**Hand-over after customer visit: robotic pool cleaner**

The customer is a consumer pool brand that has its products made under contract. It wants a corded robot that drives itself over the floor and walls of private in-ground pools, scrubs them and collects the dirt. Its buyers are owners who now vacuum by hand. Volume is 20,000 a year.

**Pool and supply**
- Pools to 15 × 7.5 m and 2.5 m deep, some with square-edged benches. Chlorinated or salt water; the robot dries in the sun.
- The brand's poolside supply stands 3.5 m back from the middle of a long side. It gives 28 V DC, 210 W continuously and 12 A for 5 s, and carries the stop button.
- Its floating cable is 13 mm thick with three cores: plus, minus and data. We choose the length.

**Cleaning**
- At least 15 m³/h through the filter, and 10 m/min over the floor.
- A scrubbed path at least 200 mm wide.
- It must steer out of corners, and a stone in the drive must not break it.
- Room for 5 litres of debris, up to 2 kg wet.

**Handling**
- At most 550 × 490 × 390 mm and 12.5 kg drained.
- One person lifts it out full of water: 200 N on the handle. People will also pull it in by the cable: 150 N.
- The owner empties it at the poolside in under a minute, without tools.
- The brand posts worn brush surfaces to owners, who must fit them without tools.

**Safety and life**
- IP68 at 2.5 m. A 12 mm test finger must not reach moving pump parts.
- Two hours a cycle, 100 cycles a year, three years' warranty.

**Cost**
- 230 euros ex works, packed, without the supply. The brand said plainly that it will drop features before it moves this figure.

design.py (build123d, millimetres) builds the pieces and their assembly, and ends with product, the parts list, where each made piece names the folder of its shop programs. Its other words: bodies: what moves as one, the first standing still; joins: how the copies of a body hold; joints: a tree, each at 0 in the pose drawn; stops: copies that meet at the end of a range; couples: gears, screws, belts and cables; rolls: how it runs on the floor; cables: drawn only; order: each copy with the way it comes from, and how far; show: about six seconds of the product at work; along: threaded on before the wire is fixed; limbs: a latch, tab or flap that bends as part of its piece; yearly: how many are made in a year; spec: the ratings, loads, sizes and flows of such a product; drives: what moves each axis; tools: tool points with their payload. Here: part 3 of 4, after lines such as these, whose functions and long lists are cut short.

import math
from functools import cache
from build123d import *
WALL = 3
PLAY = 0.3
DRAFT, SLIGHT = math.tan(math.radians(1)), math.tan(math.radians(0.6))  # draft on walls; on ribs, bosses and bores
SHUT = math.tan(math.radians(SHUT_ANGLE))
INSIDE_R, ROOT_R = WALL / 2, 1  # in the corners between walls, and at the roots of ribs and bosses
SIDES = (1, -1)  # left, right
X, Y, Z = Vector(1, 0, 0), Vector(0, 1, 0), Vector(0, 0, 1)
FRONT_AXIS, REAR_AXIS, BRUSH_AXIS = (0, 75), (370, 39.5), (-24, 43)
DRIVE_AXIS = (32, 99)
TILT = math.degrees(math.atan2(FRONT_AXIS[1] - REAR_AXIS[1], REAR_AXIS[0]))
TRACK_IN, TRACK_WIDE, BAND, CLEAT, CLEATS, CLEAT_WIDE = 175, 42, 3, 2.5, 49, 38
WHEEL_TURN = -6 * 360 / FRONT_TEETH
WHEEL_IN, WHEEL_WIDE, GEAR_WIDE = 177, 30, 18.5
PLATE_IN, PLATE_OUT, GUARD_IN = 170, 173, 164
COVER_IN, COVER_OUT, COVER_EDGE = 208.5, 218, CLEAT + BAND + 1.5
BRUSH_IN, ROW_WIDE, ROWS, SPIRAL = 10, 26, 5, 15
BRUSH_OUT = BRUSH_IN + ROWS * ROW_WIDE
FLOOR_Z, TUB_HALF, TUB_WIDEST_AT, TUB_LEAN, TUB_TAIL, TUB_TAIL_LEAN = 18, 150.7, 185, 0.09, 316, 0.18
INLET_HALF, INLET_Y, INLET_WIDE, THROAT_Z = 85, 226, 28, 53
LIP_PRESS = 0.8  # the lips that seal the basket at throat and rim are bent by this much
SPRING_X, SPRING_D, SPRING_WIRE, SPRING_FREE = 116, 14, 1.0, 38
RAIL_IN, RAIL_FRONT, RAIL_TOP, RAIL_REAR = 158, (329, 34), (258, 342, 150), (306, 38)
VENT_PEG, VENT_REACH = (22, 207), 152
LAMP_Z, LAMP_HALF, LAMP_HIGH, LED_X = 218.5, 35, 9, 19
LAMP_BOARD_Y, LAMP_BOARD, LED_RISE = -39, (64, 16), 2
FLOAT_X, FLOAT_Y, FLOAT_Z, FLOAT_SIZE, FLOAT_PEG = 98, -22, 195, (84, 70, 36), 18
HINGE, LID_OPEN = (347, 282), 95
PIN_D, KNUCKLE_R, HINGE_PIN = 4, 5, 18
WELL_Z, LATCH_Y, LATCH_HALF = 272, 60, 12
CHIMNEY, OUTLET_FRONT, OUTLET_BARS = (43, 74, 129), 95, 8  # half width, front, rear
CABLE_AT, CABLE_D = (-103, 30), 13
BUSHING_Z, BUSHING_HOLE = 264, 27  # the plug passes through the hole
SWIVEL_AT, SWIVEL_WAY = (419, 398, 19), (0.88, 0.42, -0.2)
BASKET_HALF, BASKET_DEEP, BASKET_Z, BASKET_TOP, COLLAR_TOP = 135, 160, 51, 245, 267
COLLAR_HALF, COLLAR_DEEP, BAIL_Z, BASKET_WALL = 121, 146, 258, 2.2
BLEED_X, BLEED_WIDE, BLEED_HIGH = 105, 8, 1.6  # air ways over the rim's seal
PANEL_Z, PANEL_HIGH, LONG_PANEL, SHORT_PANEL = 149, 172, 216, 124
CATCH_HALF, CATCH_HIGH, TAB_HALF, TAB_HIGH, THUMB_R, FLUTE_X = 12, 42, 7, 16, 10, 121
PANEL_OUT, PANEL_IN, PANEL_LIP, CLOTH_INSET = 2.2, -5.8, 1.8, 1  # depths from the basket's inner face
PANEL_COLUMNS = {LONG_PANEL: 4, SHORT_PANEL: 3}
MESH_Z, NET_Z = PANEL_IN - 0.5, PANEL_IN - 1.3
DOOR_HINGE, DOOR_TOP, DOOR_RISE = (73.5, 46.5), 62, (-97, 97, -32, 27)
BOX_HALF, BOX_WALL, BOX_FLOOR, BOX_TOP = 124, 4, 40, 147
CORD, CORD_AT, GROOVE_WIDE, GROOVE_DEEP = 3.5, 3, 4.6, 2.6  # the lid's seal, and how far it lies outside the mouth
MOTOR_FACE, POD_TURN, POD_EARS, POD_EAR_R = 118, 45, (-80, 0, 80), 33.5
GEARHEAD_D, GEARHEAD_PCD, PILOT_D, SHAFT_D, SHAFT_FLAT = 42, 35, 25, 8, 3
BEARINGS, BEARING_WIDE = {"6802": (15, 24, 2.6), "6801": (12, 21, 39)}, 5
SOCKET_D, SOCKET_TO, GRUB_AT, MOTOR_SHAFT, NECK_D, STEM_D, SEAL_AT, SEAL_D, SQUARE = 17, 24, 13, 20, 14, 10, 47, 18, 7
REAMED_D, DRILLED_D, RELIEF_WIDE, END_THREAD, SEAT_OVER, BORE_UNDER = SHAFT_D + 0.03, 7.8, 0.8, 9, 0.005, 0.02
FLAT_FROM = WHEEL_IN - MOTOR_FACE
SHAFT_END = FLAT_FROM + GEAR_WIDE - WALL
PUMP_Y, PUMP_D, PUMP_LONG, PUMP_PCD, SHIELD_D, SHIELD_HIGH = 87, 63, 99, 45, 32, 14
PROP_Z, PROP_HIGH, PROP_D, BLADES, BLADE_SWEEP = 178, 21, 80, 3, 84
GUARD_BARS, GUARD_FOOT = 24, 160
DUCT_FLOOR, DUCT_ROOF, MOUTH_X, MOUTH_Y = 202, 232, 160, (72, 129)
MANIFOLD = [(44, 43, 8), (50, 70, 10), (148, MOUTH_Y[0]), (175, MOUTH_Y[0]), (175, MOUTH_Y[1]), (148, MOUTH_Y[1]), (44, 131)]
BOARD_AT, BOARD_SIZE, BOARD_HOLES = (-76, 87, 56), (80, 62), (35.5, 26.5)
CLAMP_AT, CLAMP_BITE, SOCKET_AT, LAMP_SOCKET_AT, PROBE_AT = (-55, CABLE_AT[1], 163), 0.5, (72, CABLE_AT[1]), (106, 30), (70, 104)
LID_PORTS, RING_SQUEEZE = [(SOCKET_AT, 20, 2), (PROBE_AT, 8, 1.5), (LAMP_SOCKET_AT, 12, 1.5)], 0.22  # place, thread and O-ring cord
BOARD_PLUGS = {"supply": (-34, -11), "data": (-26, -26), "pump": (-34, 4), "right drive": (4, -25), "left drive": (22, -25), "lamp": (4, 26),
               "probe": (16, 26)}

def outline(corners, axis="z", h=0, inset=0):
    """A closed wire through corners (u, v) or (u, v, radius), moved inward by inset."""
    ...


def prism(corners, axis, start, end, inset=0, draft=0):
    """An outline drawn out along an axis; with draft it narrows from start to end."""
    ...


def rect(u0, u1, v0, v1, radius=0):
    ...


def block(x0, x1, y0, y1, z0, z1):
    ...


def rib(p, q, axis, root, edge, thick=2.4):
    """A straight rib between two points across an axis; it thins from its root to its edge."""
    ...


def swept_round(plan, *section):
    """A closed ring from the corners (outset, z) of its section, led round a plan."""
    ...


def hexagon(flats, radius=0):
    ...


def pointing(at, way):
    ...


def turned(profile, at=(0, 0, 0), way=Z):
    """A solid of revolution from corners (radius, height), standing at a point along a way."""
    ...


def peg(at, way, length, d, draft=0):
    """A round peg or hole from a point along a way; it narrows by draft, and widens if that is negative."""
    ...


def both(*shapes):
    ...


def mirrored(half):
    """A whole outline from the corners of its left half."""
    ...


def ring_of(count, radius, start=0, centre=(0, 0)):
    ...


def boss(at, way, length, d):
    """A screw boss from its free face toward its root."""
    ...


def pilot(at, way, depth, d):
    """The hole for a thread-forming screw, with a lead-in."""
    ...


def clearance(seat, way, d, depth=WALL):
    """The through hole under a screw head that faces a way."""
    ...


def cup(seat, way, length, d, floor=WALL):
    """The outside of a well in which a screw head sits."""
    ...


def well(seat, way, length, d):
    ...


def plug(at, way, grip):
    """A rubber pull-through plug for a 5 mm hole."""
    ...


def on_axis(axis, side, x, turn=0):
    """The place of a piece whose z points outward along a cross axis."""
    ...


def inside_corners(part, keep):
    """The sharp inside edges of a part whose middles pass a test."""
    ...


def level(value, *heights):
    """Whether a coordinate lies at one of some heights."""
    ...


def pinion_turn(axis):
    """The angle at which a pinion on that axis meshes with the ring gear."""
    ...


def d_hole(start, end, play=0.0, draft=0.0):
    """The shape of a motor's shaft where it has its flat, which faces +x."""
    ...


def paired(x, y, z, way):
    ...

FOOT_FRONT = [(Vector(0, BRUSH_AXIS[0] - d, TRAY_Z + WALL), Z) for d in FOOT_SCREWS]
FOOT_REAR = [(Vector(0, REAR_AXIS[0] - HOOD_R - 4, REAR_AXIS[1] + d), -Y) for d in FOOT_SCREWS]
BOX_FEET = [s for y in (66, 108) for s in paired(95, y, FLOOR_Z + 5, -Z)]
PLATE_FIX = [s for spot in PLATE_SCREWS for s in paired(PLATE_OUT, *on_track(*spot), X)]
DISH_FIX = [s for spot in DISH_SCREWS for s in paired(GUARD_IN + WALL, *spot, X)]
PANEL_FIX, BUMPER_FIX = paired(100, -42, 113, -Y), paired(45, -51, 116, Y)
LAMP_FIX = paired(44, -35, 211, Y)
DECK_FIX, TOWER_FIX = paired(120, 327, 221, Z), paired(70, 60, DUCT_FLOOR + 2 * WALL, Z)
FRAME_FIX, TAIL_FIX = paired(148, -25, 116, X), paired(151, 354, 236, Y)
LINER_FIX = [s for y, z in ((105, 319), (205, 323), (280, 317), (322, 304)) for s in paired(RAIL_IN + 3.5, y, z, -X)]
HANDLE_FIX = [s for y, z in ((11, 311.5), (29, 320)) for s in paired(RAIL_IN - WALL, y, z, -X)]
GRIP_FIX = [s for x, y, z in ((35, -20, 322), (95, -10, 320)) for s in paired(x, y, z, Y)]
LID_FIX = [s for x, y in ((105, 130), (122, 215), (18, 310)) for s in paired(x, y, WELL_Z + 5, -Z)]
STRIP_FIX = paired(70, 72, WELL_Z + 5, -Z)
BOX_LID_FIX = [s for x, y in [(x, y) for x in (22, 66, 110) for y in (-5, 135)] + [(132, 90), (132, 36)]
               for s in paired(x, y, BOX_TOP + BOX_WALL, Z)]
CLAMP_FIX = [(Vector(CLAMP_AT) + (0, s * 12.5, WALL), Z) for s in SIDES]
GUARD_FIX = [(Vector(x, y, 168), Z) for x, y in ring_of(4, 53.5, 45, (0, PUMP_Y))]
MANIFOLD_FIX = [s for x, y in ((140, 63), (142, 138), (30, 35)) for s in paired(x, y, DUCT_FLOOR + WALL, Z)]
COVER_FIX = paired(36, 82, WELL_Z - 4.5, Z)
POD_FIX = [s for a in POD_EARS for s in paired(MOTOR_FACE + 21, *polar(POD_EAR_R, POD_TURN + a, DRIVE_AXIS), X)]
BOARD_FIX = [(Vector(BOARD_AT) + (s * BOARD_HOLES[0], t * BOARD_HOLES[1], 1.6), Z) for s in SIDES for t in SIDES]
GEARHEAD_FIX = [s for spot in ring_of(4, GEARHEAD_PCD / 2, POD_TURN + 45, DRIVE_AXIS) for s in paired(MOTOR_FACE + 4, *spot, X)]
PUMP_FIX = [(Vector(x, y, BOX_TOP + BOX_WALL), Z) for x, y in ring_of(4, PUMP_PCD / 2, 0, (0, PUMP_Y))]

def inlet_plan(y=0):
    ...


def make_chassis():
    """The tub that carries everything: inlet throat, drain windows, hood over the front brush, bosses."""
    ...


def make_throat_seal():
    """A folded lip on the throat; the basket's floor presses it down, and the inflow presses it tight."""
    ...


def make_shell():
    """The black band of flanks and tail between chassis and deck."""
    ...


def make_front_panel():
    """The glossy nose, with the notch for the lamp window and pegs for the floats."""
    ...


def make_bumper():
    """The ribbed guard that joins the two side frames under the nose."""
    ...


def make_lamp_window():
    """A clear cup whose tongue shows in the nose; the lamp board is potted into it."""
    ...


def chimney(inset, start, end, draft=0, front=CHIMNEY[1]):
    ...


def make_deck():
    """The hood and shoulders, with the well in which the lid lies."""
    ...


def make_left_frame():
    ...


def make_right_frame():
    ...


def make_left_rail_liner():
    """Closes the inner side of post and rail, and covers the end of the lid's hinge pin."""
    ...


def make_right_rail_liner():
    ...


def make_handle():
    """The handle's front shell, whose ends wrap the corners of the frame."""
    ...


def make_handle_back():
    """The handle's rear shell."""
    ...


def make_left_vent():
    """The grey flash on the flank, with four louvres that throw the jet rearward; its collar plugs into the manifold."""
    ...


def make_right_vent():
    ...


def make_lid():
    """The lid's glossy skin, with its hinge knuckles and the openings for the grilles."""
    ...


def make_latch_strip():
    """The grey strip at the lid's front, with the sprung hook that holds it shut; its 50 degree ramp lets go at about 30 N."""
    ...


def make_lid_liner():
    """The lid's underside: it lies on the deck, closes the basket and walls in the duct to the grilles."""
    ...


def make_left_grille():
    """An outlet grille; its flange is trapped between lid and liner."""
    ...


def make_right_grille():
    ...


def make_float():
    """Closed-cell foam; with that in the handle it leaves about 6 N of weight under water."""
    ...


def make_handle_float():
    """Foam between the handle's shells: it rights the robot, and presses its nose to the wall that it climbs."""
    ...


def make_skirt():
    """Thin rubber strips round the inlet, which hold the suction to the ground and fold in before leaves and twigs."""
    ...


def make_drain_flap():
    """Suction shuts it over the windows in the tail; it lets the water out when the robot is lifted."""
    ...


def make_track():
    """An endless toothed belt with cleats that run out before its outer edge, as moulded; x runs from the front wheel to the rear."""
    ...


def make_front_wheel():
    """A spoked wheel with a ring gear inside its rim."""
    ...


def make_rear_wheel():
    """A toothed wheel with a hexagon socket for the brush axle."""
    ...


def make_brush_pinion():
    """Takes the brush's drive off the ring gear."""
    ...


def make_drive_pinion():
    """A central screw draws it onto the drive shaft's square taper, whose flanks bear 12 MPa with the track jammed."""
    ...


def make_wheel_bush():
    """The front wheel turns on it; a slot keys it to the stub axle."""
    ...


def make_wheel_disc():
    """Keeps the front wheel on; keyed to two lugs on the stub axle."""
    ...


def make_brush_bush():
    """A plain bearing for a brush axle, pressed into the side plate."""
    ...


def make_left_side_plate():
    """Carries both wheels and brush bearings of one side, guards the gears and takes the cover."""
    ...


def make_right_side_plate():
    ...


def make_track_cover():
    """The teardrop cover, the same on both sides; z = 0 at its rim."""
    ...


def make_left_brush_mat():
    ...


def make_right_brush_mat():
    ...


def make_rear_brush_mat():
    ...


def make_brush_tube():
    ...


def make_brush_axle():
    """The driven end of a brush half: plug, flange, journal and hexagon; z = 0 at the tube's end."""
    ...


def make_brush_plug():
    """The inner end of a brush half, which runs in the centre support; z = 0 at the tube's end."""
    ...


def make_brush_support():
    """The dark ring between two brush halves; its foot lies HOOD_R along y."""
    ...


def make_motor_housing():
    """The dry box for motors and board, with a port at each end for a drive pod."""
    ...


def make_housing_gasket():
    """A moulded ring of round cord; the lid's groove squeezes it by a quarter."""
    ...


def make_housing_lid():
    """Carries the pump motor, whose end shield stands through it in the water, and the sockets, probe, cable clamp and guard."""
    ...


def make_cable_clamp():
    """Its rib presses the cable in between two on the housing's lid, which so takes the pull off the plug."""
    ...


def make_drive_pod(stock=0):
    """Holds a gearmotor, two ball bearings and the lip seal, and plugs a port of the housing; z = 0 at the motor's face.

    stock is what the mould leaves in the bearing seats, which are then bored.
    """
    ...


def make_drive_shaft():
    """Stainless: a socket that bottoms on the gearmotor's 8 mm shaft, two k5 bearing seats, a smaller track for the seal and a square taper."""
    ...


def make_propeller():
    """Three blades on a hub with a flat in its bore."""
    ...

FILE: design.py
def manifold_form(inset, start, end):
    reach = MOUTH_X + (inset >= 0)
    return (prism(mirrored(MANIFOLD), "z", start, end, inset, DRAFT) & block(-reach, reach, 0, 200, 150, 300)).solid()


def manifold_ears(start, end):
    """A tab from each screw to the duct's wall."""
    return [prism(rect(at.X - 5, at.X + 5, *((at.Y - 5, at.Y + 10.5) if at.Y < PUMP_Y else (at.Y - 8, at.Y + 5)), 2.5), "z", start, end)
            for at, way in MANIFOLD_FIX + TOWER_FIX]


def make_propeller_guard():
    """The ring round the propeller on four hollow legs, with bars 8 apart across its intake; its plate is the manifold's floor."""
    pump, low, bore = Vector(0, PUMP_Y, 0), DUCT_FLOOR - WALL, PROP_D / 2 + 1
    seats = [Vector(at.X, at.Y, DUCT_FLOOR) for at, way in MANIFOLD_FIX + TOWER_FIX]
    with BuildPart() as guard:
        add([manifold_form(-2.5, low, DUCT_FLOOR), *manifold_ears(low, DUCT_FLOOR)])
        add(turned([(0, PROP_Z - 3), (bore + 2.9, PROP_Z - 3), (bore + 3.2, low + 1), (0, low + 1)], pump))
        add([cup(at, way, low + 1 - at.Z, 3.5) for at, way in GUARD_FIX] + [boss(at - Z * 16, Z, 14, 3.5) for at in seats])
        fillet(inside_corners(guard.part, lambda p: level(p.Z, low)), ROOT_R)
        holes = [turned([(0, PROP_Z - 3), (bore + 1.5, PROP_Z - 3), (bore, PROP_Z - 1), (bore + 0.3, DUCT_FLOOR), (0, DUCT_FLOOR)], pump)]
        holes += [well(at, way, 40, 3.5) for at, way in GUARD_FIX] + [clearance(at, way, 3.5) for at, way in GUARD_FIX]
        add(holes + [pilot(at, -Z, 14, 3.5) for at in seats], mode=Mode.SUBTRACT)
        with Locations(pump), PolarLocations(0, GUARD_BARS):
            add(prism(rect(bore + 0.1, bore + 2.8, -1.6, 1.6), "z", PROP_Z - 1, GUARD_FOOT, 0, DRAFT))
    return guard.part


def make_manifold():
    """Splits the pump's flow between the flank vents and the chimney to the lid."""
    top = WELL_Z - WALL
    with BuildPart() as manifold:
        add([manifold_form(-2.5, DUCT_FLOOR, DUCT_ROOF + 2.5), *manifold_ears(DUCT_FLOOR, DUCT_FLOOR + WALL)])
        add(chimney(-2.9, DUCT_ROOF + 1, top, SLIGHT))
        fillet(inside_corners(manifold.part, lambda p: level(p.Z, DUCT_ROOF + 2.5)), ROOT_R)
        # The duct's corners are round up to the mouths, which take the vents' square collars
        duct = manifold_form(0, DUCT_FLOOR, DUCT_ROOF)
        add(duct, mode=Mode.SUBTRACT)
        fillet(inside_corners(manifold.part, lambda p: level(p.Z, DUCT_ROOF)), INSIDE_R)
        add([*both((duct & block(VENT_REACH - 2, 200, 0, 200, 150, 300)).solid()), chimney(-0.4, DUCT_ROOF - 2, WELL_Z, SLIGHT)], mode=Mode.SUBTRACT)
        for at, way in COVER_FIX:
            foot, wall = at - Z * 2.5, (math.copysign(CHIMNEY[0] + 1, at.X), at.Y)
            add([peg(foot, -Z, 14, 7.7, SLIGHT), rib((at.X, at.Y), wall, "z", foot.Z, foot.Z - 14)])
        holes = [clearance(at, way, 3.5, 2 * WALL) for at, way in MANIFOLD_FIX + TOWER_FIX]
        add(holes + [pilot(at - Z * 2.5, -Z, 12, 3.5) for at, way in COVER_FIX], mode=Mode.SUBTRACT)
    return manifold.part


def make_propeller_cover():
    """Lies on the chimney, flush with the deck, and keeps fingers out; under its two screws the propeller is reached and taken out."""
    (half, _, rear), low = CHIMNEY, WELL_Z - WALL
    with BuildPart() as cover:
        add([chimney(-2.5, low, WELL_Z), *[cup(at, way, 3, 3.5, 2.5) for at, way in COVER_FIX]])
        holes = [well(at, way, 6, 3.5) for at, way in COVER_FIX] + [clearance(at, way, 3.5) for at, way in COVER_FIX]
        holes += [block(-50, 50, 60, CHIMNEY[1] - 2, low, WELL_Z)]  # a flat that keeps the gate's vestige off the deck
        add([chimney(0.3, low, WELL_Z, front=OUTLET_FRONT), *holes], mode=Mode.SUBTRACT)
        with GridLocations(2 * half / (OUTLET_BARS + 1), 0, OUTLET_BARS, 1):
            add(rib((0, OUTLET_FRONT - 1), (0, rear - 0.2), "z", WELL_Z, WELL_Z - 8))
    return cover.part


def circuit_board(size, holes=()):
    with BuildPart() as board:
        with BuildSketch():
            RectangleRounded(*size, 2)
            if holes:
                with GridLocations(2 * holes[0], 2 * holes[1], 2, 2):
                    Circle(1.6, mode=Mode.SUBTRACT)
        extrude(amount=1.6)
    return board.part


def make_control_board():
    return circuit_board(BOARD_SIZE, BOARD_HOLES)


def make_lamp_board():
    return circuit_board(LAMP_BOARD)


# Basket: its pieces stand about the middle of the inlet, at their true heights


def panel_outline(wide):
    """The window of a filter panel; the long ones pass round the floor's catch and a tab under the handle's pin."""
    low, high = -PANEL_HIGH / 2, PANEL_HIGH / 2
    half = [(wide / 2, low), (wide / 2, high)]
    if wide == LONG_PANEL:
        half = [(CATCH_HALF + 2, low + CATCH_HIGH - 14), (CATCH_HALF + 2, low), *half, (TAB_HALF, high), (TAB_HALF, high - TAB_HIGH)]
    return mirrored(half)


def panel_window(wide):
    return prism(panel_outline(wide), "z", 0.5, -5, -0.2)


def window_places():
    """On the basket's outer faces, the long sides first; z points out of the basket and y up."""
    spots = [((0, s * BASKET_DEEP / 2), Y * s) for s in SIDES] + [((s * BASKET_HALF, 0), X * s) for s in SIDES]
    return [Location(Plane(origin=(*spot, PANEL_Z), x_dir=Z.cross(way), z_dir=way)) for spot, way in spots]


def basket_wall(z):
    return BASKET_WALL + (z - BASKET_Z) * SLIGHT


def panel_places():
    """On the basket's inner faces, which lean by their draft."""
    return [at * Pos(0, 0, -basket_wall(PANEL_Z)) * Rot(-math.degrees(math.atan(SLIGHT)), 0, 0) for at in window_places()]


def collar_plan():
    return rect(-COLLAR_HALF, COLLAR_HALF, -COLLAR_DEEP / 2, COLLAR_DEEP / 2, 7)


def make_basket():
    """The open frame that takes four filter panels, with a collar for the handle and the rim's seal."""
    body = rect(-BASKET_HALF, BASKET_HALF, -BASKET_DEEP / 2, BASKET_DEEP / 2, 3)
    front, rear, (y, z) = -BASKET_DEEP / 2, BASKET_DEEP / 2, DOOR_HINGE
    with BuildPart() as basket:
        add([prism(body, "z", BASKET_Z, BASKET_TOP), prism(collar_plan(), "z", BASKET_TOP, COLLAR_TOP, 0, SLIGHT),
             prism(collar_plan(), "z", COLLAR_TOP, COLLAR_TOP + 2.6, 1.45)])
        # The rear wall and the hinge's cheeks reach down round the floor's edge
        add(prism(body, "z", BASKET_Z - WALL, BASKET_Z) & block(-BASKET_HALF, BASKET_HALF, y - 8, rear, 0, BASKET_TOP))
        add([prism(body, "z", BASKET_Z, BASKET_TOP - 2.5, BASKET_WALL, SLIGHT), prism(body, "z", BASKET_Z - WALL, BASKET_Z, BASKET_WALL),
             prism(collar_plan(), "z", BASKET_TOP - 3, COLLAR_TOP + 3, 2.5, SLIGHT)], mode=Mode.SUBTRACT)
        add(both(prism([(y - 8, BASKET_Z - WALL), (y - 5, z - 5, 4), (y + 3.5, z - 5, 4), (y + 3.5, BASKET_Z - WALL)], "x",
                       BASKET_HALF - BASKET_WALL, BASKET_HALF)))
        catch = BASKET_Z + CATCH_HIGH - 12
        add(prism([(front + 1, catch), (front - 1.5, catch), (front - 1.5, catch - 1), (front, catch - 6), (front + 1, catch - 6)], "x", -6, 6))
        for at, wide in zip(window_places(), (LONG_PANEL, LONG_PANEL, SHORT_PANEL, SHORT_PANEL)):
            add(at * panel_window(wide), mode=Mode.SUBTRACT)
        flute = prism(rect(FLUTE_X - 4, FLUTE_X + 4, -PANEL_HIGH / 2, PANEL_HIGH / 2), "z", 0, -0.6, 0, 1)  # one down each corner post
        add([at * form for at in window_places()[:2] for form in both(flute)], mode=Mode.SUBTRACT)
        add([peg((0, -90, BAIL_Z), Y, 180, PIN_D + PLAY), peg((-140, y, z), X, 280, PIN_D + PLAY)], mode=Mode.SUBTRACT)
    return basket.part


def bleed_notches():
    """By these the air leaves the collar, so that the robot sinks."""
    plans = [rect(s * BLEED_X - BLEED_WIDE / 2, s * BLEED_X + BLEED_WIDE / 2, t * COLLAR_DEEP / 2 - 9, t * COLLAR_DEEP / 2 + 9)
             for s in SIDES for t in SIDES]
    return [prism(plan, "z", WELL_Z - BLEED_HIGH, WELL_Z + 2, 0, -SHUT) for plan in plans]


def make_rim_seal():
    """The dark channel on the basket's rim; its lip bears on the lid's liner."""
    low, crown, top = COLLAR_TOP, COLLAR_TOP + 2.6, WELL_Z - 0.6
    with BuildPart() as seal:
        add(swept_round(collar_plan(), (-0.25, low), (-0.35, top), (-2.6, top), (-6, WELL_Z + LIP_PRESS), (-6.3, WELL_Z), (-3.9, top - 1),
                        (-4, low), (-2.65, low), (-2.65, crown), (-1.55, crown), (-1.55, low)))
        add(bleed_notches(), mode=Mode.SUBTRACT)
    return seal.part


def panel_barbs(wide):
    """In the middle of each corner cell: x, the sign of y, and the depth of the barb's back."""
    x = wide / 2 * (1 - 1 / PANEL_COLUMNS[wide])
    return [(t * x, s, basket_wall(PANEL_Z + s * PANEL_HIGH / 2) + 0.1) for s in SIDES for t in SIDES]


def barb_slot(x, s, back, reach):
    """The slot in a panel's lip under a barb; its sides lean."""
    foot = 6 + SHUT * (back + 9)
    return prism([(x - foot, -9), (x + foot, -9), (x + 6, back), (x - 6, back)], "y", s * (PANEL_HIGH / 2 - 0.1), s * reach)


def filter_panel(wide):
    """A deep grid behind its cloth. It goes in from inside, so the flow seats its lip; four barbs click out round the window's edge."""
    plan, high, columns = panel_outline(wide), PANEL_HIGH / 2, PANEL_COLUMNS[wide]
    with BuildSketch() as cells:
        add(Face(outline(plan, inset=4)))
        with Locations(*[(wide * (k / columns - 0.5), 0) for k in range(1, columns)]):
            Rectangle(3, PANEL_HIGH, mode=Mode.SUBTRACT)
        Rectangle(wide, 3, mode=Mode.SUBTRACT)
    with BuildPart() as panel:
        add([prism(plan, "z", -PANEL_LIP, end, 0.1, DRAFT) for end in (PANEL_IN, PANEL_OUT)])
        add(prism(plan, "z", -PANEL_LIP, 0, -3, DRAFT))
        for x, s, back in panel_barbs(wide):
            add(barb_slot(x, s, back, high + 4) & block(-wide, wide, -PANEL_HIGH, PANEL_HIGH, -PANEL_LIP, 0), mode=Mode.SUBTRACT)
            barb = [(-2.2, -PANEL_LIP), (-0.1, -PANEL_LIP), (0, back), (0.8, back), (0.75, back + 0.8), (-0.5, back + 3), (-1.9, back + 3)]
            add(prism([(s * (high + u), v) for u, v in barb], "x", x - 6, x + 6))
        for cell in cells.faces():
            add(prism([tuple(edge @ 0)[:2] for edge in cell.outer_wire().order_edges()], "z", PANEL_IN, PANEL_OUT, 0, -DRAFT), mode=Mode.SUBTRACT)
        if wide == LONG_PANEL:  # two pads on which the thumbs push it out
            with BuildSketch(Plane.XY.offset(PANEL_IN)):
                with Locations(*[(s * wide / columns, high - 4) for s in SIDES]):
                    Circle(THUMB_R)
                add(Face(outline(plan, inset=2)), mode=Mode.INTERSECT)
            extrude(amount=2)
    return panel.part


def make_long_panel():
    return filter_panel(LONG_PANEL)


def make_short_panel():
    return filter_panel(SHORT_PANEL)


def mesh(wide, thick=0.5):
    """Filter cloth, cut just inside the panel's edge: fine mesh outside, coarse net inside."""
    with BuildPart() as cloth:
        with BuildSketch():
            add(Face(outline(panel_outline(wide), inset=CLOTH_INSET)))
        extrude(amount=thick)
    return cloth.part


def make_long_mesh():
    return mesh(LONG_PANEL)


def make_short_mesh():
    return mesh(SHORT_PANEL)


def make_long_net():
    return mesh(LONG_PANEL, 0.8)


def make_short_net():
    return mesh(SHORT_PANEL, 0.8)


FLAP_PLUGS = [(x, -24) for x in (-60, 0, 60)]


def make_basket_floor():
    """The bottom door, with a raised inlet and the catch that holds it shut."""
    (y, z), front, low = DOOR_HINGE, -BASKET_DEEP / 2, BASKET_Z - WALL
    inner, tip = BASKET_HALF - BASKET_WALL - PLAY, BASKET_Z + CATCH_HIGH - 3.5
    rise, edge = rect(*DOOR_RISE, 6), BASKET_DEEP / 2 - BASKET_WALL - 0.05
    with BuildPart() as door:
        add(prism(mirrored([(BASKET_HALF, front, 3), (BASKET_HALF, y - 8.3), (inner, y - 8.3), (inner, edge, 0.8)]), "z", low, BASKET_Z - 0.1))
        lug = [(y - 4, low + 1), (y - 4, z - 4, 3.9), (y + 4, z - 4, 3.9), (y + 4, low + 1)]
        add([prism(rise, "z", low + 1, DOOR_TOP, 0, DRAFT), *both(prism(lug, "x", inner - 13, inner - 0.3))])
        # The catch's tip flares out for a fingertip
        tab = [(1, low), (-3, low), (-2.35, tip - 5.5), (-3.8, tip), (-2.1, tip + 0.5), (-0.55, tip - 5.5), (-0.15, BASKET_Z - 0.1),
               (1, BASKET_Z - 0.1)]
        add(prism([(front + u, v) for u, v in tab], "x", -CATCH_HALF, CATCH_HALF))
        add([turned([(4, 0), (5.7, 0), (5.8, 3.5), (3.9, 3.5)], (s * SPRING_X, 0, low - 2.5)) for s in SIDES])  # seats for the springs
        holes = [prism(rise, "z", low - 1, DOOR_TOP - WALL, 2.5, DRAFT),
                 prism(inlet_plan(), "z", DOOR_TOP - 4, DOOR_TOP + 1)]
        holes += [peg((*spot, DOOR_TOP + 1), -Z, 5, 5) for spot in FLAP_PLUGS] + both(peg((inner, y, z), -X, 10, 3.94))
        add([*holes, block(-6.5, 6.5, front - 5, front - 0.1, BASKET_Z + CATCH_HIGH - 20, BASKET_Z + CATCH_HIGH - 11.9)], mode=Mode.SUBTRACT)
    return door.part


def make_inlet_flap():
    """Lifts in the inflow, and falls shut on the debris."""
    with BuildPart() as flap:
        add(prism(rect(-INLET_HALF - 6, INLET_HALF + 6, -30, 20, 5), "z", 0, 1.5))
        add([plug((*spot, 0), -Z, WALL) for spot in FLAP_PLUGS])
    return flap.part


def make_basket_handle():
    """The bail, folded down round the collar; it turns about y."""
    side, reach = COLLAR_DEEP / 2 + PLAY, BASKET_HALF
    half = [(-6, side), (reach - 12, side, 6), (reach - 12, -side, 6), (-6, -side), (-6, -side - 4.2), (reach - 7.5, -side - 4.2, 10),
            (reach - 7.5, side + 4.2, 10), (-6, side + 4.2)]
    with BuildPart() as bail:
        for s in SIDES:
            add(prism(half, "z", 0, s * 6, 0, DRAFT))
        add(prism(rect(reach - 11, reach, 7 - side, side - 7, 3), "z", -1.5, 1.5))
        # Two grooves along each arm
        grooves = [prism(rect(35, reach - 22, t * 2.3 - 1.2, t * 2.3 + 1.2, 1), "y", s * (side + 4.3), s * (side + 3)) for s in SIDES for t in SIDES]
        add([peg((0, -90, 0), Y, 180, 3.94), *grooves], mode=Mode.SUBTRACT)
    return bail.part


def make_basket_spring():
    with BuildPart() as spring:
        with BuildSketch():
            Circle(SPRING_D / 2)
            Circle(SPRING_D / 2 - SPRING_WIRE, mode=Mode.SUBTRACT)
        extrude(amount=BASKET_Z - FLOOR_Z - 2 * WALL)
    return spring.part


# Bought parts


def lathed(*profile):
    with BuildPart() as part:
        with BuildSketch(Plane.XZ):
            Polygon(*profile, align=None)
        revolve()
    return part.part


def tube_of(bore, d, length, start=0):
    return lathed((bore / 2, start), (d / 2, start), (d / 2, start + length), (bore / 2, start + length))


def pan_screw(d, length, head, high, point):
    """A pan head screw with a cross recess; the shank points to -z."""
    with BuildPart() as screw:
        add(lathed((0, -length), ((0.1 if point > 1 else 0.38) * d, -length), (d / 2, point - length), (d / 2, 0), (head / 2, 0),
                   (head / 2, 0.57 * high), (head / 3, high), (0, high)))
        with BuildSketch(Plane.XY.offset(high)):
            Rectangle(0.5 * head, 0.12 * head)
            Rectangle(0.12 * head, 0.5 * head)
        extrude(amount=-0.5 * high, mode=Mode.SUBTRACT)
    return screw.part


def make_tapping_screw(d, length):
    return pan_screw(d, length, 1.9 * d, 0.83 * d, 0.8 * d)


def make_cap_screw(length):
    """ISO 4762 M4."""
    with BuildPart() as screw:
        add(lathed((0, -length), (1.55, -length), (2, 0.5 - length), (2, 0), (3.5, 0), (3.5, 3.6), (3.15, 4), (0, 4)))
        add(prism(hexagon(3), "z", 1.8, 4), mode=Mode.SUBTRACT)
    return screw.part


def make_set_screw():
    with BuildPart() as screw:
        add(lathed((0, -5), (1.55, -5), (2, -4.5), (2, 0), (0, 0)))
        add(prism(hexagon(2), "z", -2, 0), mode=Mode.SUBTRACT)
    return screw.part


def make_dowel(length):
    return lathed((0, 0), (1.6, 0), (2, 0.4), (2, length - 0.4), (1.6, length), (0, length))


def make_nut(d, flats, high):
    with BuildPart() as nut:
        add(prism(hexagon(flats), "z", 0, high))
        Hole(d / 2)
    return nut.part


def make_o_ring(bore, cord):
    with BuildPart() as ring:
        Torus((bore + cord) / 2, cord / 2)
    return ring.part


def make_cable_bushing():
    """A split bushing that snaps into the deck; the cable slides in it."""
    bore, r = (CABLE_D + PLAY) / 2, BUSHING_HOLE / 2
    return lathed((bore, -14), (r - 2, -14), (r + 0.4, -4), (r + 0.4, -WALL - 0.1), (r - 0.1, -WALL - 0.1), (r - 0.1, 0), (r + 2, 0),
                  (r + 2, 2), (11, 2), (9.5, 20), (bore, 20))


def make_lip_seal(bore, d):
    return lathed((bore / 2, 1), (bore / 2 + 1.5, 0), (d / 2, 0), (d / 2, 7), (bore / 2 + 1.5, 7), (bore / 2, 6))


def make_bearing_ring(name, outer):
    bore, d, _ = BEARINGS[name]
    return tube_of(bore + 3.3, d, BEARING_WIDE) if outer else tube_of(bore, bore + 2.9, BEARING_WIDE)


def motor_case(profile, pcd, start):
    """A motor's case round its face at z = 0, from the pilot to the rear end, with four M4 holes."""
    with BuildPart() as case:
        add(lathed((4.05, -10), *profile, (0, profile[-1][1]), (0, -10)))
        add([peg((*spot, 0), -Z, 8, 4) for spot in ring_of(4, pcd / 2, start)], mode=Mode.SUBTRACT)
    return case.part


def make_gearmotor():
    r = GEARHEAD_D / 2
    with BuildPart() as case:
        add(motor_case([(4.05, 2), (PILOT_D / 2, 2), (PILOT_D / 2, 0), (r, 0), (r, -42), (r - 1, -42), (r - 1, -96), (7, -96), (7, -99)],
                       GEARHEAD_PCD, 45))
        with Locations(*[(0, s * 14, -98) for s in SIDES]):
            Box(4, 0.6, 6)
    return case.part


def make_pump_motor():
    """The boss of its brass end shield holds the shaft's seal, and gives the motor's heat to the water that the propeller draws in."""
    r, nose, high = PUMP_D / 2, SHIELD_D / 2, SHIELD_HIGH
    shield = [(4.05, high - 7), (11, high - 7), (11, high - 0.5), (11.5, high), (nose - 1, high), (nose, high - 1), (nose, 0), (r, 0), (r, -12)]
    with BuildPart() as case:
        add(motor_case([*shield, (r - 0.5, -12), (r - 0.5, 18 - PUMP_LONG), (r, 18 - PUMP_LONG), (r, -PUMP_LONG)], PUMP_PCD, 0))
        with Locations(*[(r + 1, s * 6, -35) for s in SIDES]):
            Box(6, 4, 0.6)
    return case.part


def motor_shaft(flat_from, end, tapped):
    with BuildPart() as shaft:
        add([peg((0, 0, -10), Z, flat_from + 10, SHAFT_D), d_hole(flat_from, end)])
        if tapped:
            add(peg((0, 0, end), -Z, 10, 4), mode=Mode.SUBTRACT)
    return shaft.part


def make_gearmotor_shaft():
    return motor_shaft(6, MOTOR_SHAFT, False)


def make_pump_shaft():
    return motor_shaft(PROP_Z - BOX_TOP, PROP_Z + PROP_HIGH - WALL - BOX_TOP, True)


def make_socket(d):
    """A sealed, keyed panel socket with a thread through the lid."""
    r = d / 2
    return lathed((0, -16), (r, -16), (r, 0), (r + 3, 0), (r + 3, 3), (r, 3), (r, 16), (0.7 * r, 16), (0.7 * r, 5), (0, 5))

def make_cable_plug(d):
    """A cable's moulded plug with its nut."""
    r, pin = d / 2, 0.35 * d - 0.05
    return lathed((0, 5), (pin, 5), (pin, 16), (r, 16), (r, 5), (1.3 * r, 5), (1.3 * r, 22), (0.95 * r, 24), (0.8 * r, 42), (0, 42))


def make_probe():
    with BuildPart() as probe:
        add([lathed((0, -12), (4, -12), (4, 0), (2.5, 0), (2.5, 18), (0, 19)), prism(hexagon(13), "z", 0, 4)])
    return probe.part


def make_swivel():
    return lathed((0, 0), (8, 0), (9.5, 3), (9.5, 24), (7.5, 26), (7.5, 30), (6, 44), (0, 44))


def make_desiccant():
    with BuildPart() as bag:
        Box(60, 44, 12, align=(Align.CENTER, Align.CENTER, Align.MIN))
        fillet(bag.edges(), 4)
    return bag.part


def make_potting():
    wide, high = LAMP_BOARD
    with BuildPart() as resin:
        add(prism(rect(-wide / 2 - 0.3, wide / 2 + 0.3, LAMP_Z - 2.3 - high / 2, LAMP_Z - 1.7 + high / 2, 1), "y", LAMP_BOARD_Y, -33.5,
                  -0.02, -DRAFT))
    return resin.part


# Places

WHEEL_FIX = paired(WHEEL_IN + WHEEL_WIDE + PLAY + WALL, *FRONT_AXIS, X)
BRUSH_FIX, REAR_FIX, PINION_FIX = (paired(WHEEL_IN + GEAR_WIDE, *axis, X) for axis in (BRUSH_AXIS, REAR_AXIS, DRIVE_AXIS))
PROP_FIX = [(Vector(0, PUMP_Y, PROP_Z + PROP_HIGH), Z)]
SEALED_FIX = [(at + way, way) for at, way in GEARHEAD_FIX + PUMP_FIX]  # each on a sealing washer 1 thick
SCREWS = {
    "Screw 4.8x16": FOOT_FRONT + FOOT_REAR + BOX_FEET + PLATE_FIX + DISH_FIX + PANEL_FIX + FRAME_FIX + WHEEL_FIX + BRUSH_FIX + REAR_FIX,
    "Screw 4.8x19": DECK_FIX + HANDLE_FIX,
    "Screw 3.5x13": BUMPER_FIX + LAMP_FIX + LINER_FIX + GRIP_FIX + LID_FIX + STRIP_FIX + GUARD_FIX + MANIFOLD_FIX + COVER_FIX + POD_FIX
                    + CLAMP_FIX,
    "Screw 3.5x16": BOX_LID_FIX + TAIL_FIX + TOWER_FIX,
    "Screw 2.9x9.5": BOARD_FIX,
    "Cap screw": SEALED_FIX + PINION_FIX + PROP_FIX,
}
HALVES = [(axis, side, turn) for axis, turn in ((BRUSH_AXIS, pinion_turn(BRUSH_AXIS)), (REAR_AXIS, -TILT)) for side in SIDES]
BASKET = Pos(0, INLET_Y, 0)
LID_TOP = BOX_TOP + BOX_WALL


def screws_at(kind, screw):
    return [pointing(at, way) * screw for at, way in SCREWS[kind]]


def mat_at(half, flat):
    """A mat's place, with its seam on one of the tube's flats."""
    axis, side, turn = half
    return on_axis(axis, side, BRUSH_IN, turn + 30 + 60 * flat)


def port_ring(spot, d, cord):
    return Pos(*spot, LID_TOP - cord * (1 - RING_SQUEEZE) / 2) * make_o_ring(d, cord)


def drive_at(side, z=0, turn=0):
    return on_axis(DRIVE_AXIS, side, MOTOR_FACE + z, turn)


if __name__ == "__main__":
    MESH_TURN = pinion_turn(DRIVE_AXIS)
    track, cover, front_wheel, rear_wheel = make_track(), make_track_cover(), make_front_wheel(), make_rear_wheel()
    drive_pinion, brush_pinion, wheel_bush, disc = make_drive_pinion(), make_brush_pinion(), make_wheel_bush(), make_wheel_disc()
    tube, axle, end_plug, bush, support = make_brush_tube(), make_brush_axle(), make_brush_plug(), make_brush_bush(), make_brush_support()
    rear_mat, pod, drive_shaft = make_rear_brush_mat(), make_drive_pod(), make_drive_shaft()
    gearmotor, output = make_gearmotor(), make_gearmotor_shaft()
    long_panel, short_panel, long_mesh, short_mesh = make_long_panel(), make_short_panel(), make_long_mesh(), make_short_mesh()
    long_net, short_net = make_long_net(), make_short_net()
    foam, spring, o_ring, seal, set_screw = make_float(), make_basket_spring(), make_o_ring(47, 2.5), make_lip_seal(STEM_D, SEAL_D), make_set_screw()
    (near_outer, near_inner), (far_outer, far_inner) = ([make_bearing_ring(name, outer) for outer in (True, False)] for name in BEARINGS)
    (_, _, NEAR), (_, _, FAR) = BEARINGS.values()
    floor_pin, bail_pin, lid_pin, washer = make_dowel(12), make_dowel(8), make_dowel(HINGE_PIN), tube_of(4.1, 7, 1)
    assembly = Compound(children=[
        make_chassis(),  # Chassis-1
        make_shell(),  # Shell-1
        make_front_panel(),  # Front panel-1
        make_bumper(),  # Bumper-1
        make_deck(),  # Deck-1
        make_left_frame(),  # Left frame-1
        make_right_frame(),  # Right frame-1
        make_left_rail_liner(),  # Left rail liner-1
        make_right_rail_liner(),  # Right rail liner-1
        make_handle(),  # Handle-1
        make_handle_back(),  # Handle back-1
        make_handle_float(),  # Handle float-1
        make_left_vent(),  # Left vent-1
        make_right_vent(),  # Right vent-1
        make_lamp_window(),  # Lamp window-1
        Pos(0, LAMP_BOARD_Y, LAMP_Z - LED_RISE) * Rot(90, 0, 0) * make_lamp_board(),  # Lamp board-1
        make_potting(),  # Potting-1
        *[Pos(s * FLOAT_X, FLOAT_Y, FLOAT_Z) * Rot(-90, 0, 0) * foam for s in SIDES],  # Float
        Pos(*CABLE_AT, BUSHING_Z) * make_cable_bushing(),  # Cable bushing-1
        Pos(0, INLET_Y, FLOOR_Z) * make_skirt(),  # Skirt-1
        make_drain_flap(),  # Drain flap-1
        Pos(0, INLET_Y, 0) * make_throat_seal(),  # Throat seal-1
        make_lid(),  # Lid-1
        *[pointing((s * (RAIL_IN - 0.4), *HINGE), -X * s) * lid_pin for s in SIDES],  # Lid pin
        make_latch_strip(),  # Latch strip-1
        make_lid_liner(),  # Lid liner-1
        make_left_grille(),  # Left grille-1
        make_right_grille(),  # Right grille-1
        make_left_side_plate(),  # Left side plate-1
        make_right_side_plate(),  # Right side plate-1
        *[on_axis(FRONT_AXIS, s, TRACK_IN, -TILT) * track for s in SIDES],  # Track
        *[on_axis(FRONT_AXIS, s, COVER_IN, -TILT) * cover for s in SIDES],  # Track cover
        *[on_axis(FRONT_AXIS, s, WHEEL_IN, WHEEL_TURN - TILT) * front_wheel for s in SIDES],  # Front wheel
        *[on_axis(FRONT_AXIS, s, PLATE_OUT, -TILT) * wheel_bush for s in SIDES],  # Wheel bush
        *[on_axis(FRONT_AXIS, s, WHEEL_IN + WHEEL_WIDE + PLAY, -TILT) * disc for s in SIDES],  # Wheel disc
        *[on_axis(REAR_AXIS, s, WHEEL_IN, -TILT) * rear_wheel for s in SIDES],  # Rear wheel
        *[on_axis(axis, s, WHEEL_IN, turn) * brush_pinion for axis, s, turn in HALVES[:2]],  # Brush pinion
        *[on_axis(axis, s, BRUSH_IN, turn) * tube for axis, s, turn in HALVES],  # Brush tube
        *[on_axis(axis, s, BRUSH_OUT, turn) * axle for axis, s, turn in HALVES],  # Brush axle
        *[on_axis(axis, s, BRUSH_IN, turn) * end_plug for axis, s, turn in HALVES],  # Brush plug
        *[on_axis(axis, s, BRUSH_OUT + 8) * bush for axis, s, turn in HALVES],  # Brush bush
        mat_at(HALVES[0], 2) * make_left_brush_mat(),  # Left brush mat-1
        mat_at(HALVES[1], 2) * make_right_brush_mat(),  # Right brush mat-1
        *[mat_at(half, 4) * rear_mat for half in HALVES[2:]],  # Rear brush mat
        Location(Plane(origin=(0, *BRUSH_AXIS), x_dir=-Y, z_dir=-X)) * support,  # Brush support-1
        Location(Plane(origin=(0, *REAR_AXIS), x_dir=Z, z_dir=X)) * support,  # Brush support-2
        make_motor_housing(),  # Motor housing-1
        Pos(0, 0, BOX_TOP + GROOVE_DEEP / 2) * make_housing_gasket(),  # Housing gasket-1
        make_housing_lid(),  # Housing lid-1
        Pos(BOARD_AT) * make_control_board(),  # Control board-1
        Pos(78, PUMP_Y, BOX_FLOOR + BOX_WALL) * make_desiccant(),  # Desiccant-1
        *[drive_at(s, 0, POD_TURN) * pod for s in SIDES],  # Drive pod
        *[drive_at(s, 8.25) * o_ring for s in SIDES],  # Pod O-ring
        *[drive_at(s, 0, POD_TURN) * gearmotor for s in SIDES],  # Gearmotor
        *[drive_at(s, 0, MESH_TURN) * output for s in SIDES],  # Gearmotor output
        *[drive_at(s, 0, MESH_TURN) * drive_shaft for s in SIDES],  # Drive shaft
        *[drive_at(s, GRUB_AT, MESH_TURN) * pointing((SHAFT_FLAT + 5, 0, 0), X) * set_screw for s in SIDES],  # Set screw
        *[drive_at(s, NEAR) * near_outer for s in SIDES],  # Socket bearing outer ring
        *[drive_at(s, NEAR) * near_inner for s in SIDES],  # Socket bearing inner ring
        *[drive_at(s, FAR) * far_outer for s in SIDES],  # Bearing outer ring
        *[drive_at(s, FAR) * far_inner for s in SIDES],  # Bearing inner ring
        *[drive_at(s, SEAL_AT) * seal for s in SIDES],  # Drive seal
        *[drive_at(s, FLAT_FROM, MESH_TURN) * drive_pinion for s in SIDES],  # Drive pinion
        Pos(0, PUMP_Y, BOX_TOP) * make_pump_motor(),  # Pump motor-1
        Pos(0, PUMP_Y, BOX_TOP) * make_pump_shaft(),  # Pump rotor-1
        Pos(0, PUMP_Y, BOX_TOP + SHIELD_HIGH - 7) * make_lip_seal(SHAFT_D, 22),  # Pump seal-1
        Pos(0, PUMP_Y, BOX_TOP + 1 - RING_SQUEEZE) * make_o_ring(SHIELD_D, 2),  # Pump O-ring-1
        Pos(0, PUMP_Y, PROP_Z) * make_propeller(),  # Propeller-1
        make_propeller_guard(),  # Propeller guard-1
        make_manifold(),  # Manifold-1
        make_propeller_cover(),  # Propeller cover-1
        port_ring(*LID_PORTS[0]),  # Socket O-ring-1
        port_ring(*LID_PORTS[1]),  # Probe O-ring-1
        port_ring(*LID_PORTS[2]),  # Lamp O-ring-1
        Pos(*SOCKET_AT, LID_TOP) * make_socket(20),  # Cable socket-1
        Pos(*SOCKET_AT, BOX_TOP - 5) * make_nut(20, 24, 5),  # Socket nut-1
        Pos(*SOCKET_AT, LID_TOP) * make_cable_plug(20),  # Cable plug-1
        make_cable_clamp(),  # Cable clamp-1
        Pos(*PROBE_AT, LID_TOP) * make_probe(),  # Temperature probe-1
        Pos(*PROBE_AT, BOX_TOP - 4) * make_nut(8, 13, 4),  # Probe nut-1
        Pos(*LAMP_SOCKET_AT, LID_TOP) * make_socket(12),  # Lamp socket-1
        Pos(*LAMP_SOCKET_AT, BOX_TOP - 4) * make_nut(12, 15, 4),  # Lamp nut-1
        Pos(*LAMP_SOCKET_AT, LID_TOP) * make_cable_plug(12),  # Lamp plug-1
        pointing(SWIVEL_AT, SWIVEL_WAY) * make_swivel(),  # Cable swivel-1
        BASKET * make_basket(),  # Basket-1
        BASKET * make_rim_seal(),  # Rim seal-1
        *[BASKET * at * long_panel for at in panel_places()[:2]],  # Long panel
        *[BASKET * at * short_panel for at in panel_places()[2:]],  # Short panel
        *[BASKET * at * Pos(0, 0, MESH_Z) * long_mesh for at in panel_places()[:2]],  # Long mesh
        *[BASKET * at * Pos(0, 0, MESH_Z) * short_mesh for at in panel_places()[2:]],  # Short mesh
        *[BASKET * at * Pos(0, 0, NET_Z) * long_net for at in panel_places()[:2]],  # Long net
        *[BASKET * at * Pos(0, 0, NET_Z) * short_net for at in panel_places()[2:]],  # Short net
        BASKET * make_basket_floor(),  # Basket floor-1
        BASKET * Pos(0, 0, DOOR_TOP) * make_inlet_flap(),  # Inlet flap-1
        BASKET * Pos(0, 0, BAIL_Z) * make_basket_handle(),  # Basket handle-1
        *[BASKET * pointing((s * BASKET_HALF, *DOOR_HINGE), -X * s) * floor_pin for s in SIDES],  # Floor pin
        *[BASKET * pointing((0, s * (COLLAR_DEEP / 2 + 4.5), BAIL_Z), -Y * s) * bail_pin for s in SIDES],  # Handle pin
        *[Pos(s * SPRING_X, INLET_Y, FLOOR_Z + WALL) * spring for s in SIDES],  # Basket spring
        *[pointing(at, way) * washer for at, way in GEARHEAD_FIX + PUMP_FIX],  # Sealing washer
        *screws_at("Screw 4.8x16", make_tapping_screw(4.8, 16)),  # Screw 4.8x16
        *screws_at("Screw 4.8x19", make_tapping_screw(4.8, 19)),  # Screw 4.8x19
        *screws_at("Screw 3.5x13", make_tapping_screw(3.5, 13)),  # Screw 3.5x13
        *screws_at("Screw 3.5x16", make_tapping_screw(3.5, 16)),  # Screw 3.5x16
        *screws_at("Screw 2.9x9.5", make_tapping_screw(2.9, 9.5)),  # Screw 2.9x9.5
        *screws_at("Cap screw", make_cap_screw(10)),  # Cap screw
    ])


# Product

BLACK, SATIN, SLATE = "#121418 plastic", "#29292b plastic", "#3c414c plastic"
GREY, PALE, WHITE = "#b4b7bc plastic", "#d9d9dc plastic", "#eeeeea plastic"
MADE = {
    ("ASA", "#c3c3c6 plastic"): ["Chassis"],
    ("ASA", BLACK): ["Shell", "Front panel", "Deck", "Lid", "Handle", "Handle back"],
    ("ASA", SATIN): ["Track cover"],
    ("ABS", SATIN): ["Lid liner", "Manifold", "Propeller cover"],
    ("ASA", GREY): ["Bumper", "Left frame", "Right frame", "Left rail liner", "Right rail liner", "Left vent", "Right vent", "Latch strip",
                    "Left grille", "Right grille"],
    ("ASA", SLATE): ["Left side plate", "Right side plate"],
    ("ABS", WHITE): ["Propeller guard"],
    ("PC", "clear"): ["Lamp window"],
    ("TPU", PALE): ["Track"],
    ("PVC", "#cbcacd plastic"): ["Brush tube"],
    ("TPE", "#cbcacd plastic"): ["Left brush mat", "Right brush mat", "Rear brush mat"],
    ("acetal (POM)", SLATE): ["Front wheel", "Rear wheel", "Wheel disc", "Brush axle", "Brush plug"],
    ("PA6", WHITE): ["Drive pinion", "Brush pinion"],
    ("HDPE", WHITE): ["Wheel bush", "Brush bush"],  # it does not swell in water
    ("PA6", SLATE): ["Brush support"],
    ("PP-GF30", SATIN): ["Motor housing", "Housing lid", "Drive pod", "Propeller", "Cable clamp"],
    ("PP", WHITE): ["Basket", "Basket floor", "Basket handle"],
    ("PP", SATIN): ["Long panel", "Short panel"],
    ("fabric", "#b9bcc4 fabric"): ["Long mesh", "Short mesh"],
    ("fabric", "white fabric"): ["Long net", "Short net"],
    ("rubber EPDM", "black rubber"): ["Skirt", "Drain flap", "Inlet flap", "Housing gasket", "Throat seal", "Rim seal"],
    ("foam", "white foam"): ["Float", "Handle float"],
    ("stainless steel 316", "stainless steel"): ["Drive shaft"],
    ("stainless steel 304", "stainless steel"): ["Basket spring"],
    ("FR4", "green"): ["Control board", "Lamp board"],
}
A4 = {"material": "stainless steel 316", "finish": "stainless steel"}
NYLON = {"material": "PA6", "finish": "black plastic"}
GEARMOTOR = "brushed DC gear motor 42 mm, 24 V 20 W, 49:1, 100 rpm"
PUMP_MOTOR = "brushed DC motor 63 mm, 24 V 100 W, 2900 rpm, stainless shaft, water-cooled brass end shield"


def thread(d, pitch, start, end, male=False):
    return {"male": male, "d": d, "pitch": pitch, "from": list(start), "to": list(end)}


def face_holes(pcd, start):
    return [thread(4, 0.7, (*spot, 0), (*spot, -8)) for spot in ring_of(4, pcd / 2, start)]


PUMP_END = PROP_Z + PROP_HIGH - WALL - BOX_TOP
pieces = {name: {"folder": name.lower().replace(" ", "_"), "material": material, "finish": finish}
          for (material, finish), names in MADE.items() for name in names}
pieces["Drive shaft"]["threads"] = [thread(4, 0.7, (0, 0, SHAFT_END), (0, 0, SHAFT_END - END_THREAD)),
                                    thread(4, 0.7, (SOCKET_D / 2, 0, GRUB_AT), (SHAFT_D / 2, 0, GRUB_AT))]
pieces |= {name: {"bought": name.replace("Screw", "TAPPING"), **A4} for name in SCREWS if name != "Cap screw"}
pieces |= {
    # Cap screws and set screws come with a locking patch on their threads
    "Cap screw": {"bought": "ISO4762 M4x10", **A4},
    "Set screw": {"bought": "ISO4026 M4x5", **A4},
    "Floor pin": {"bought": "knurled pin for plastics 4 x 12", "grams": 1.2, **A4},
    "Handle pin": {"bought": "knurled pin for plastics 4 x 8", "grams": 0.8, **A4},
    "Lid pin": {"bought": f"knurled pin for plastics 4 x {HINGE_PIN}", "grams": 1.8, **A4},
    "Sealing washer": {"bought": "bonded sealing washer M4, stainless with NBR lip, 4.1 x 7 x 1", "grams": 0.2, **A4},
    **{f"{place} {ring} ring": {"bought": f"BEARING {name}"} for place, name in zip(("Socket bearing", "Bearing"), BEARINGS) for ring in ("outer", "inner")},
    "Pump O-ring": {"bought": f"ORING {SHIELD_D}x2", "material": "rubber EPDM"},
    "Pod O-ring": {"bought": "ORING 47x2.5", "material": "rubber EPDM"},
    **{f"{name} O-ring": {"bought": f"ORING {d}x{cord}", "material": "rubber EPDM"}
       for name, (spot, d, cord) in zip(("Socket", "Probe", "Lamp"), LID_PORTS)},
    # The lip seals' rubber jackets are 0.25 over their bores, and their lips 0.8 under the shaft; drawn as fitted
    "Drive seal": {"bought": "lip seal 10 x 18 x 7, stainless spring", "material": "rubber NBR", "finish": "black rubber", "grams": 3},
    "Pump seal": {"bought": "lip seal 8 x 22 x 7, stainless spring", "material": "rubber NBR", "finish": "black rubber", "grams": 5},
    "Gearmotor": {"bought": GEARMOTOR, "material": "steel", "finish": "zinc steel", "grams": 570, "threads": face_holes(GEARHEAD_PCD, 45)},
    "Gearmotor output": {"bought": GEARMOTOR, "material": "steel", "finish": "steel", "grams": 12},
    "Pump motor": {"bought": PUMP_MOTOR, "material": "steel", "finish": "blackened steel", "grams": 1230, "threads": face_holes(PUMP_PCD, 0)},
    "Pump rotor": {"bought": PUMP_MOTOR, "grams": 22, "threads": [thread(4, 0.7, (0, 0, PUMP_END), (0, 0, PUMP_END - 10))], **A4},
    "Cable socket": {"bought": "panel socket M20, 3 pins, 16 A, IP68", "grams": 18,
                     "threads": [thread(20, 1.5, (0, 0, 0), (0, 0, -16), True), thread(20, 1.5, (0, 0, 16), (0, 0, 4), True)], **NYLON},
    "Cable plug": {"bought": "cable plug with M20 coupling nut, 3 pins, 16 A, IP68", "grams": 25,
                   "threads": [thread(20, 1.5, (0, 0, 5), (0, 0, 16))], **NYLON},
    "Socket nut": {"bought": "lock nut M20 x 1.5", "grams": 2, "threads": [thread(20, 1.5, (0, 0, 0), (0, 0, 5))], **NYLON},
    "Temperature probe": {"bought": "NTC 10k water temperature probe M8, sealed", "grams": 10,
                          "threads": [thread(8, 1.25, (0, 0, 0), (0, 0, -12), True)], **A4},
    "Probe nut": {"bought": "ISO4035 M8", **A4},
    "Lamp socket": {"bought": "panel socket M12, 2 pins, IP68", "grams": 7,
                    "threads": [thread(12, 1, (0, 0, 0), (0, 0, -16), True), thread(12, 1, (0, 0, 16), (0, 0, 4), True)], **NYLON},
    "Lamp plug": {"bought": "moulded plug with M12 coupling nut, 2 pins, IP68, on 0.3 m of lead", "grams": 10,
                  "threads": [thread(12, 1, (0, 0, 5), (0, 0, 16))], **NYLON},
    "Lamp nut": {"bought": "lock nut M12 x 1", "grams": 1, "threads": [thread(12, 1, (0, 0, 0), (0, 0, 4))], **NYLON},
    "Cable bushing": {"bought": "snap-in split bushing for 13 mm round cable, 27 mm hole", "grams": 8, **NYLON},
    "Cable swivel": {"bought": "sealed in-line cable swivel, 3 poles, 16 A", "grams": 40, **NYLON},
    "Desiccant": {"bought": "silica gel bag 25 g", "material": "paper", "finish": "#c9a36b paint", "grams": 25},
    "Potting": {"bought": "polyurethane potting resin", "material": "resin", "finish": "black plastic", "grams": 7},
}


def fix(screws, side=0):
    """The copies' names of some screws, or of those on one side."""
    spots = [spot for spot in screws if spot[0].X * side >= 0]
    return [f"{kind}-{k + 1}" for kind, held in SCREWS.items() for k, spot in enumerate(held) if any(spot is s for s in spots)]


def copies(name, *numbers):
    return [f"{name}-{n}" for n in numbers]


def put(names, way=None, travel=0, **more):
    step = {"put": [names] if isinstance(names, str) else names, **more}
    return step | {"from": list(way), "travel": travel} if way else step


def drive_in(screws, side=0):
    """Steps that drive screws home, one step for each way."""
    ways = {tuple(way) for at, way in screws if at.X * side >= 0}
    return [put(fix([s for s in screws if tuple(s[1]) == way], side), way, 25) for way in sorted(ways)]


def group(name, *steps):
    return {"group": name, "steps": list(steps)}


def hinge(name, at, axis, on="frame", **more):
    return {"name": name, "type": "hinge", "on": on, "moves": name, "at": list(at), "axis": list(axis), **more}


def wire(d, colour, *points):
    """A cable on the frame through points, each with its direction."""
    return {"d": d, "finish": f"{colour} rubber", "through": [["frame", list(at), list(way)] for at, way in points]}


def board_plug(name, pin=0):
    x, y = BOARD_PLUGS[name]
    return Vector(BOARD_AT) + (x, y, 1.6) + (Y if name in ("pump", "supply") else X) * pin


HANDS = [(1, "left", "Left", 1), (2, "right", "Right", -1)]
MATS = ["Left brush mat-1", "Right brush mat-1", "Rear brush mat-1", "Rear brush mat-2"]
BAIL_UP, BASKET_UP, LATCH_BEND, CATCH_BEND, FLAP_OPEN = 90, 250, 4, 3.2, 60
bodies = {
    "frame": ["Chassis-1"],
    "pump": ["Pump rotor-1", "Propeller-1", *fix(PROP_FIX)],
    "lid": ["Lid-1", "Latch strip-1", "Lid liner-1", "Left grille-1", "Right grille-1", *copies("Lid pin", 1, 2), *fix(LID_FIX + STRIP_FIX)],
    "basket": ["Basket-1", "Rim seal-1", *[f"{size} {kind}-{n}" for size in ("Long", "Short") for kind in ("panel", "mesh", "net") for n in (1, 2)]],
    "basket floor": ["Basket floor-1", "Inlet flap-1", *copies("Floor pin", 1, 2)],
    "basket handle": ["Basket handle-1", *copies("Handle pin", 1, 2)],
}
joints = [
    hinge("pump", (0, PUMP_Y, BOX_TOP), Z),
    hinge("lid", (0, *HINGE), -X, range=[0, LID_OPEN], after={"lid latch": LATCH_BEND}, holds_by=["Latch strip-1", "Deck-1"]),
    {"name": "basket", "type": "slide", "on": "frame", "moves": "basket", "at": [0, INLET_Y, BASKET_Z], "axis": list(Z),
     "range": [0, BASKET_UP], "comes_out": True, "after": {"lid": LID_OPEN}, "holds_by": "hand"},
    hinge("basket handle", (0, INLET_Y, BAIL_Z), -Y, "basket", range=[-2, 2 * BAIL_UP + 2], after={"lid": LID_OPEN}, holds_by="hand"),
    hinge("basket floor", (0, INLET_Y + DOOR_HINGE[0], DOOR_HINGE[1]), X, "basket", range=[0, 90],
          after={"lid": LID_OPEN, "basket": BASKET_UP, "floor catch": CATCH_BEND}, holds_by=["Basket floor-1", "Basket-1"]),
]
limbs = [
    {"name": "lid latch", "of": "Latch strip-1", "box": [[-LATCH_HALF - 1, LATCH_Y - 3, 255], [LATCH_HALF + 1, LATCH_Y + 4, 292]],
     "at": [0, LATCH_Y, 292], "axis": list(-X), "range": [0, LATCH_BEND]},
    {"name": "inlet flap", "of": "Inlet flap-1", "box": [[-INLET_HALF - 7, -18, -1], [INLET_HALF + 7, 21, 3]],
     "at": [0, INLET_Y - 18, DOOR_TOP + 0.75], "axis": list(X), "range": [0, FLAP_OPEN]},
    {"name": "floor catch", "of": "Basket floor-1",
     "box": [[-CATCH_HALF - 1, -BASKET_DEEP / 2 - 5, BASKET_Z + 2], [CATCH_HALF + 1, -BASKET_DEEP / 2, BASKET_Z + CATCH_HIGH]],
     "at": [0, INLET_Y - BASKET_DEEP / 2 - 1.5, BASKET_Z + 2], "axis": list(X), "range": [0, CATCH_BEND]},
]
# Peak torques are those at the board's current limits
couples, drives = [], [{"joint": "pump", "by": ["Pump motor-1", "Pump rotor-1"], "rated": 0.33, "peak": 0.45, "speed": 2900 * 6}]
joins = [
    ["Skirt-1", "Chassis-1", "snap"], ["Drain flap-1", "Chassis-1", "snap"], ["Inlet flap-1", "Basket floor-1", "snap"],
    ["Cable bushing-1", "Deck-1", "snap"], ["Throat seal-1", "Chassis-1", "press"], ["Rim seal-1", "Basket-1", "press"],
    ["Pump seal-1", "Pump motor-1", "press"], ["Desiccant-1", "Motor housing-1", "rests"], ["Potting-1", "Lamp window-1", "glue"],
    ["Potting-1", "Lamp board-1", "glue"],
]
pods, brushes, running_gear = [], [], []
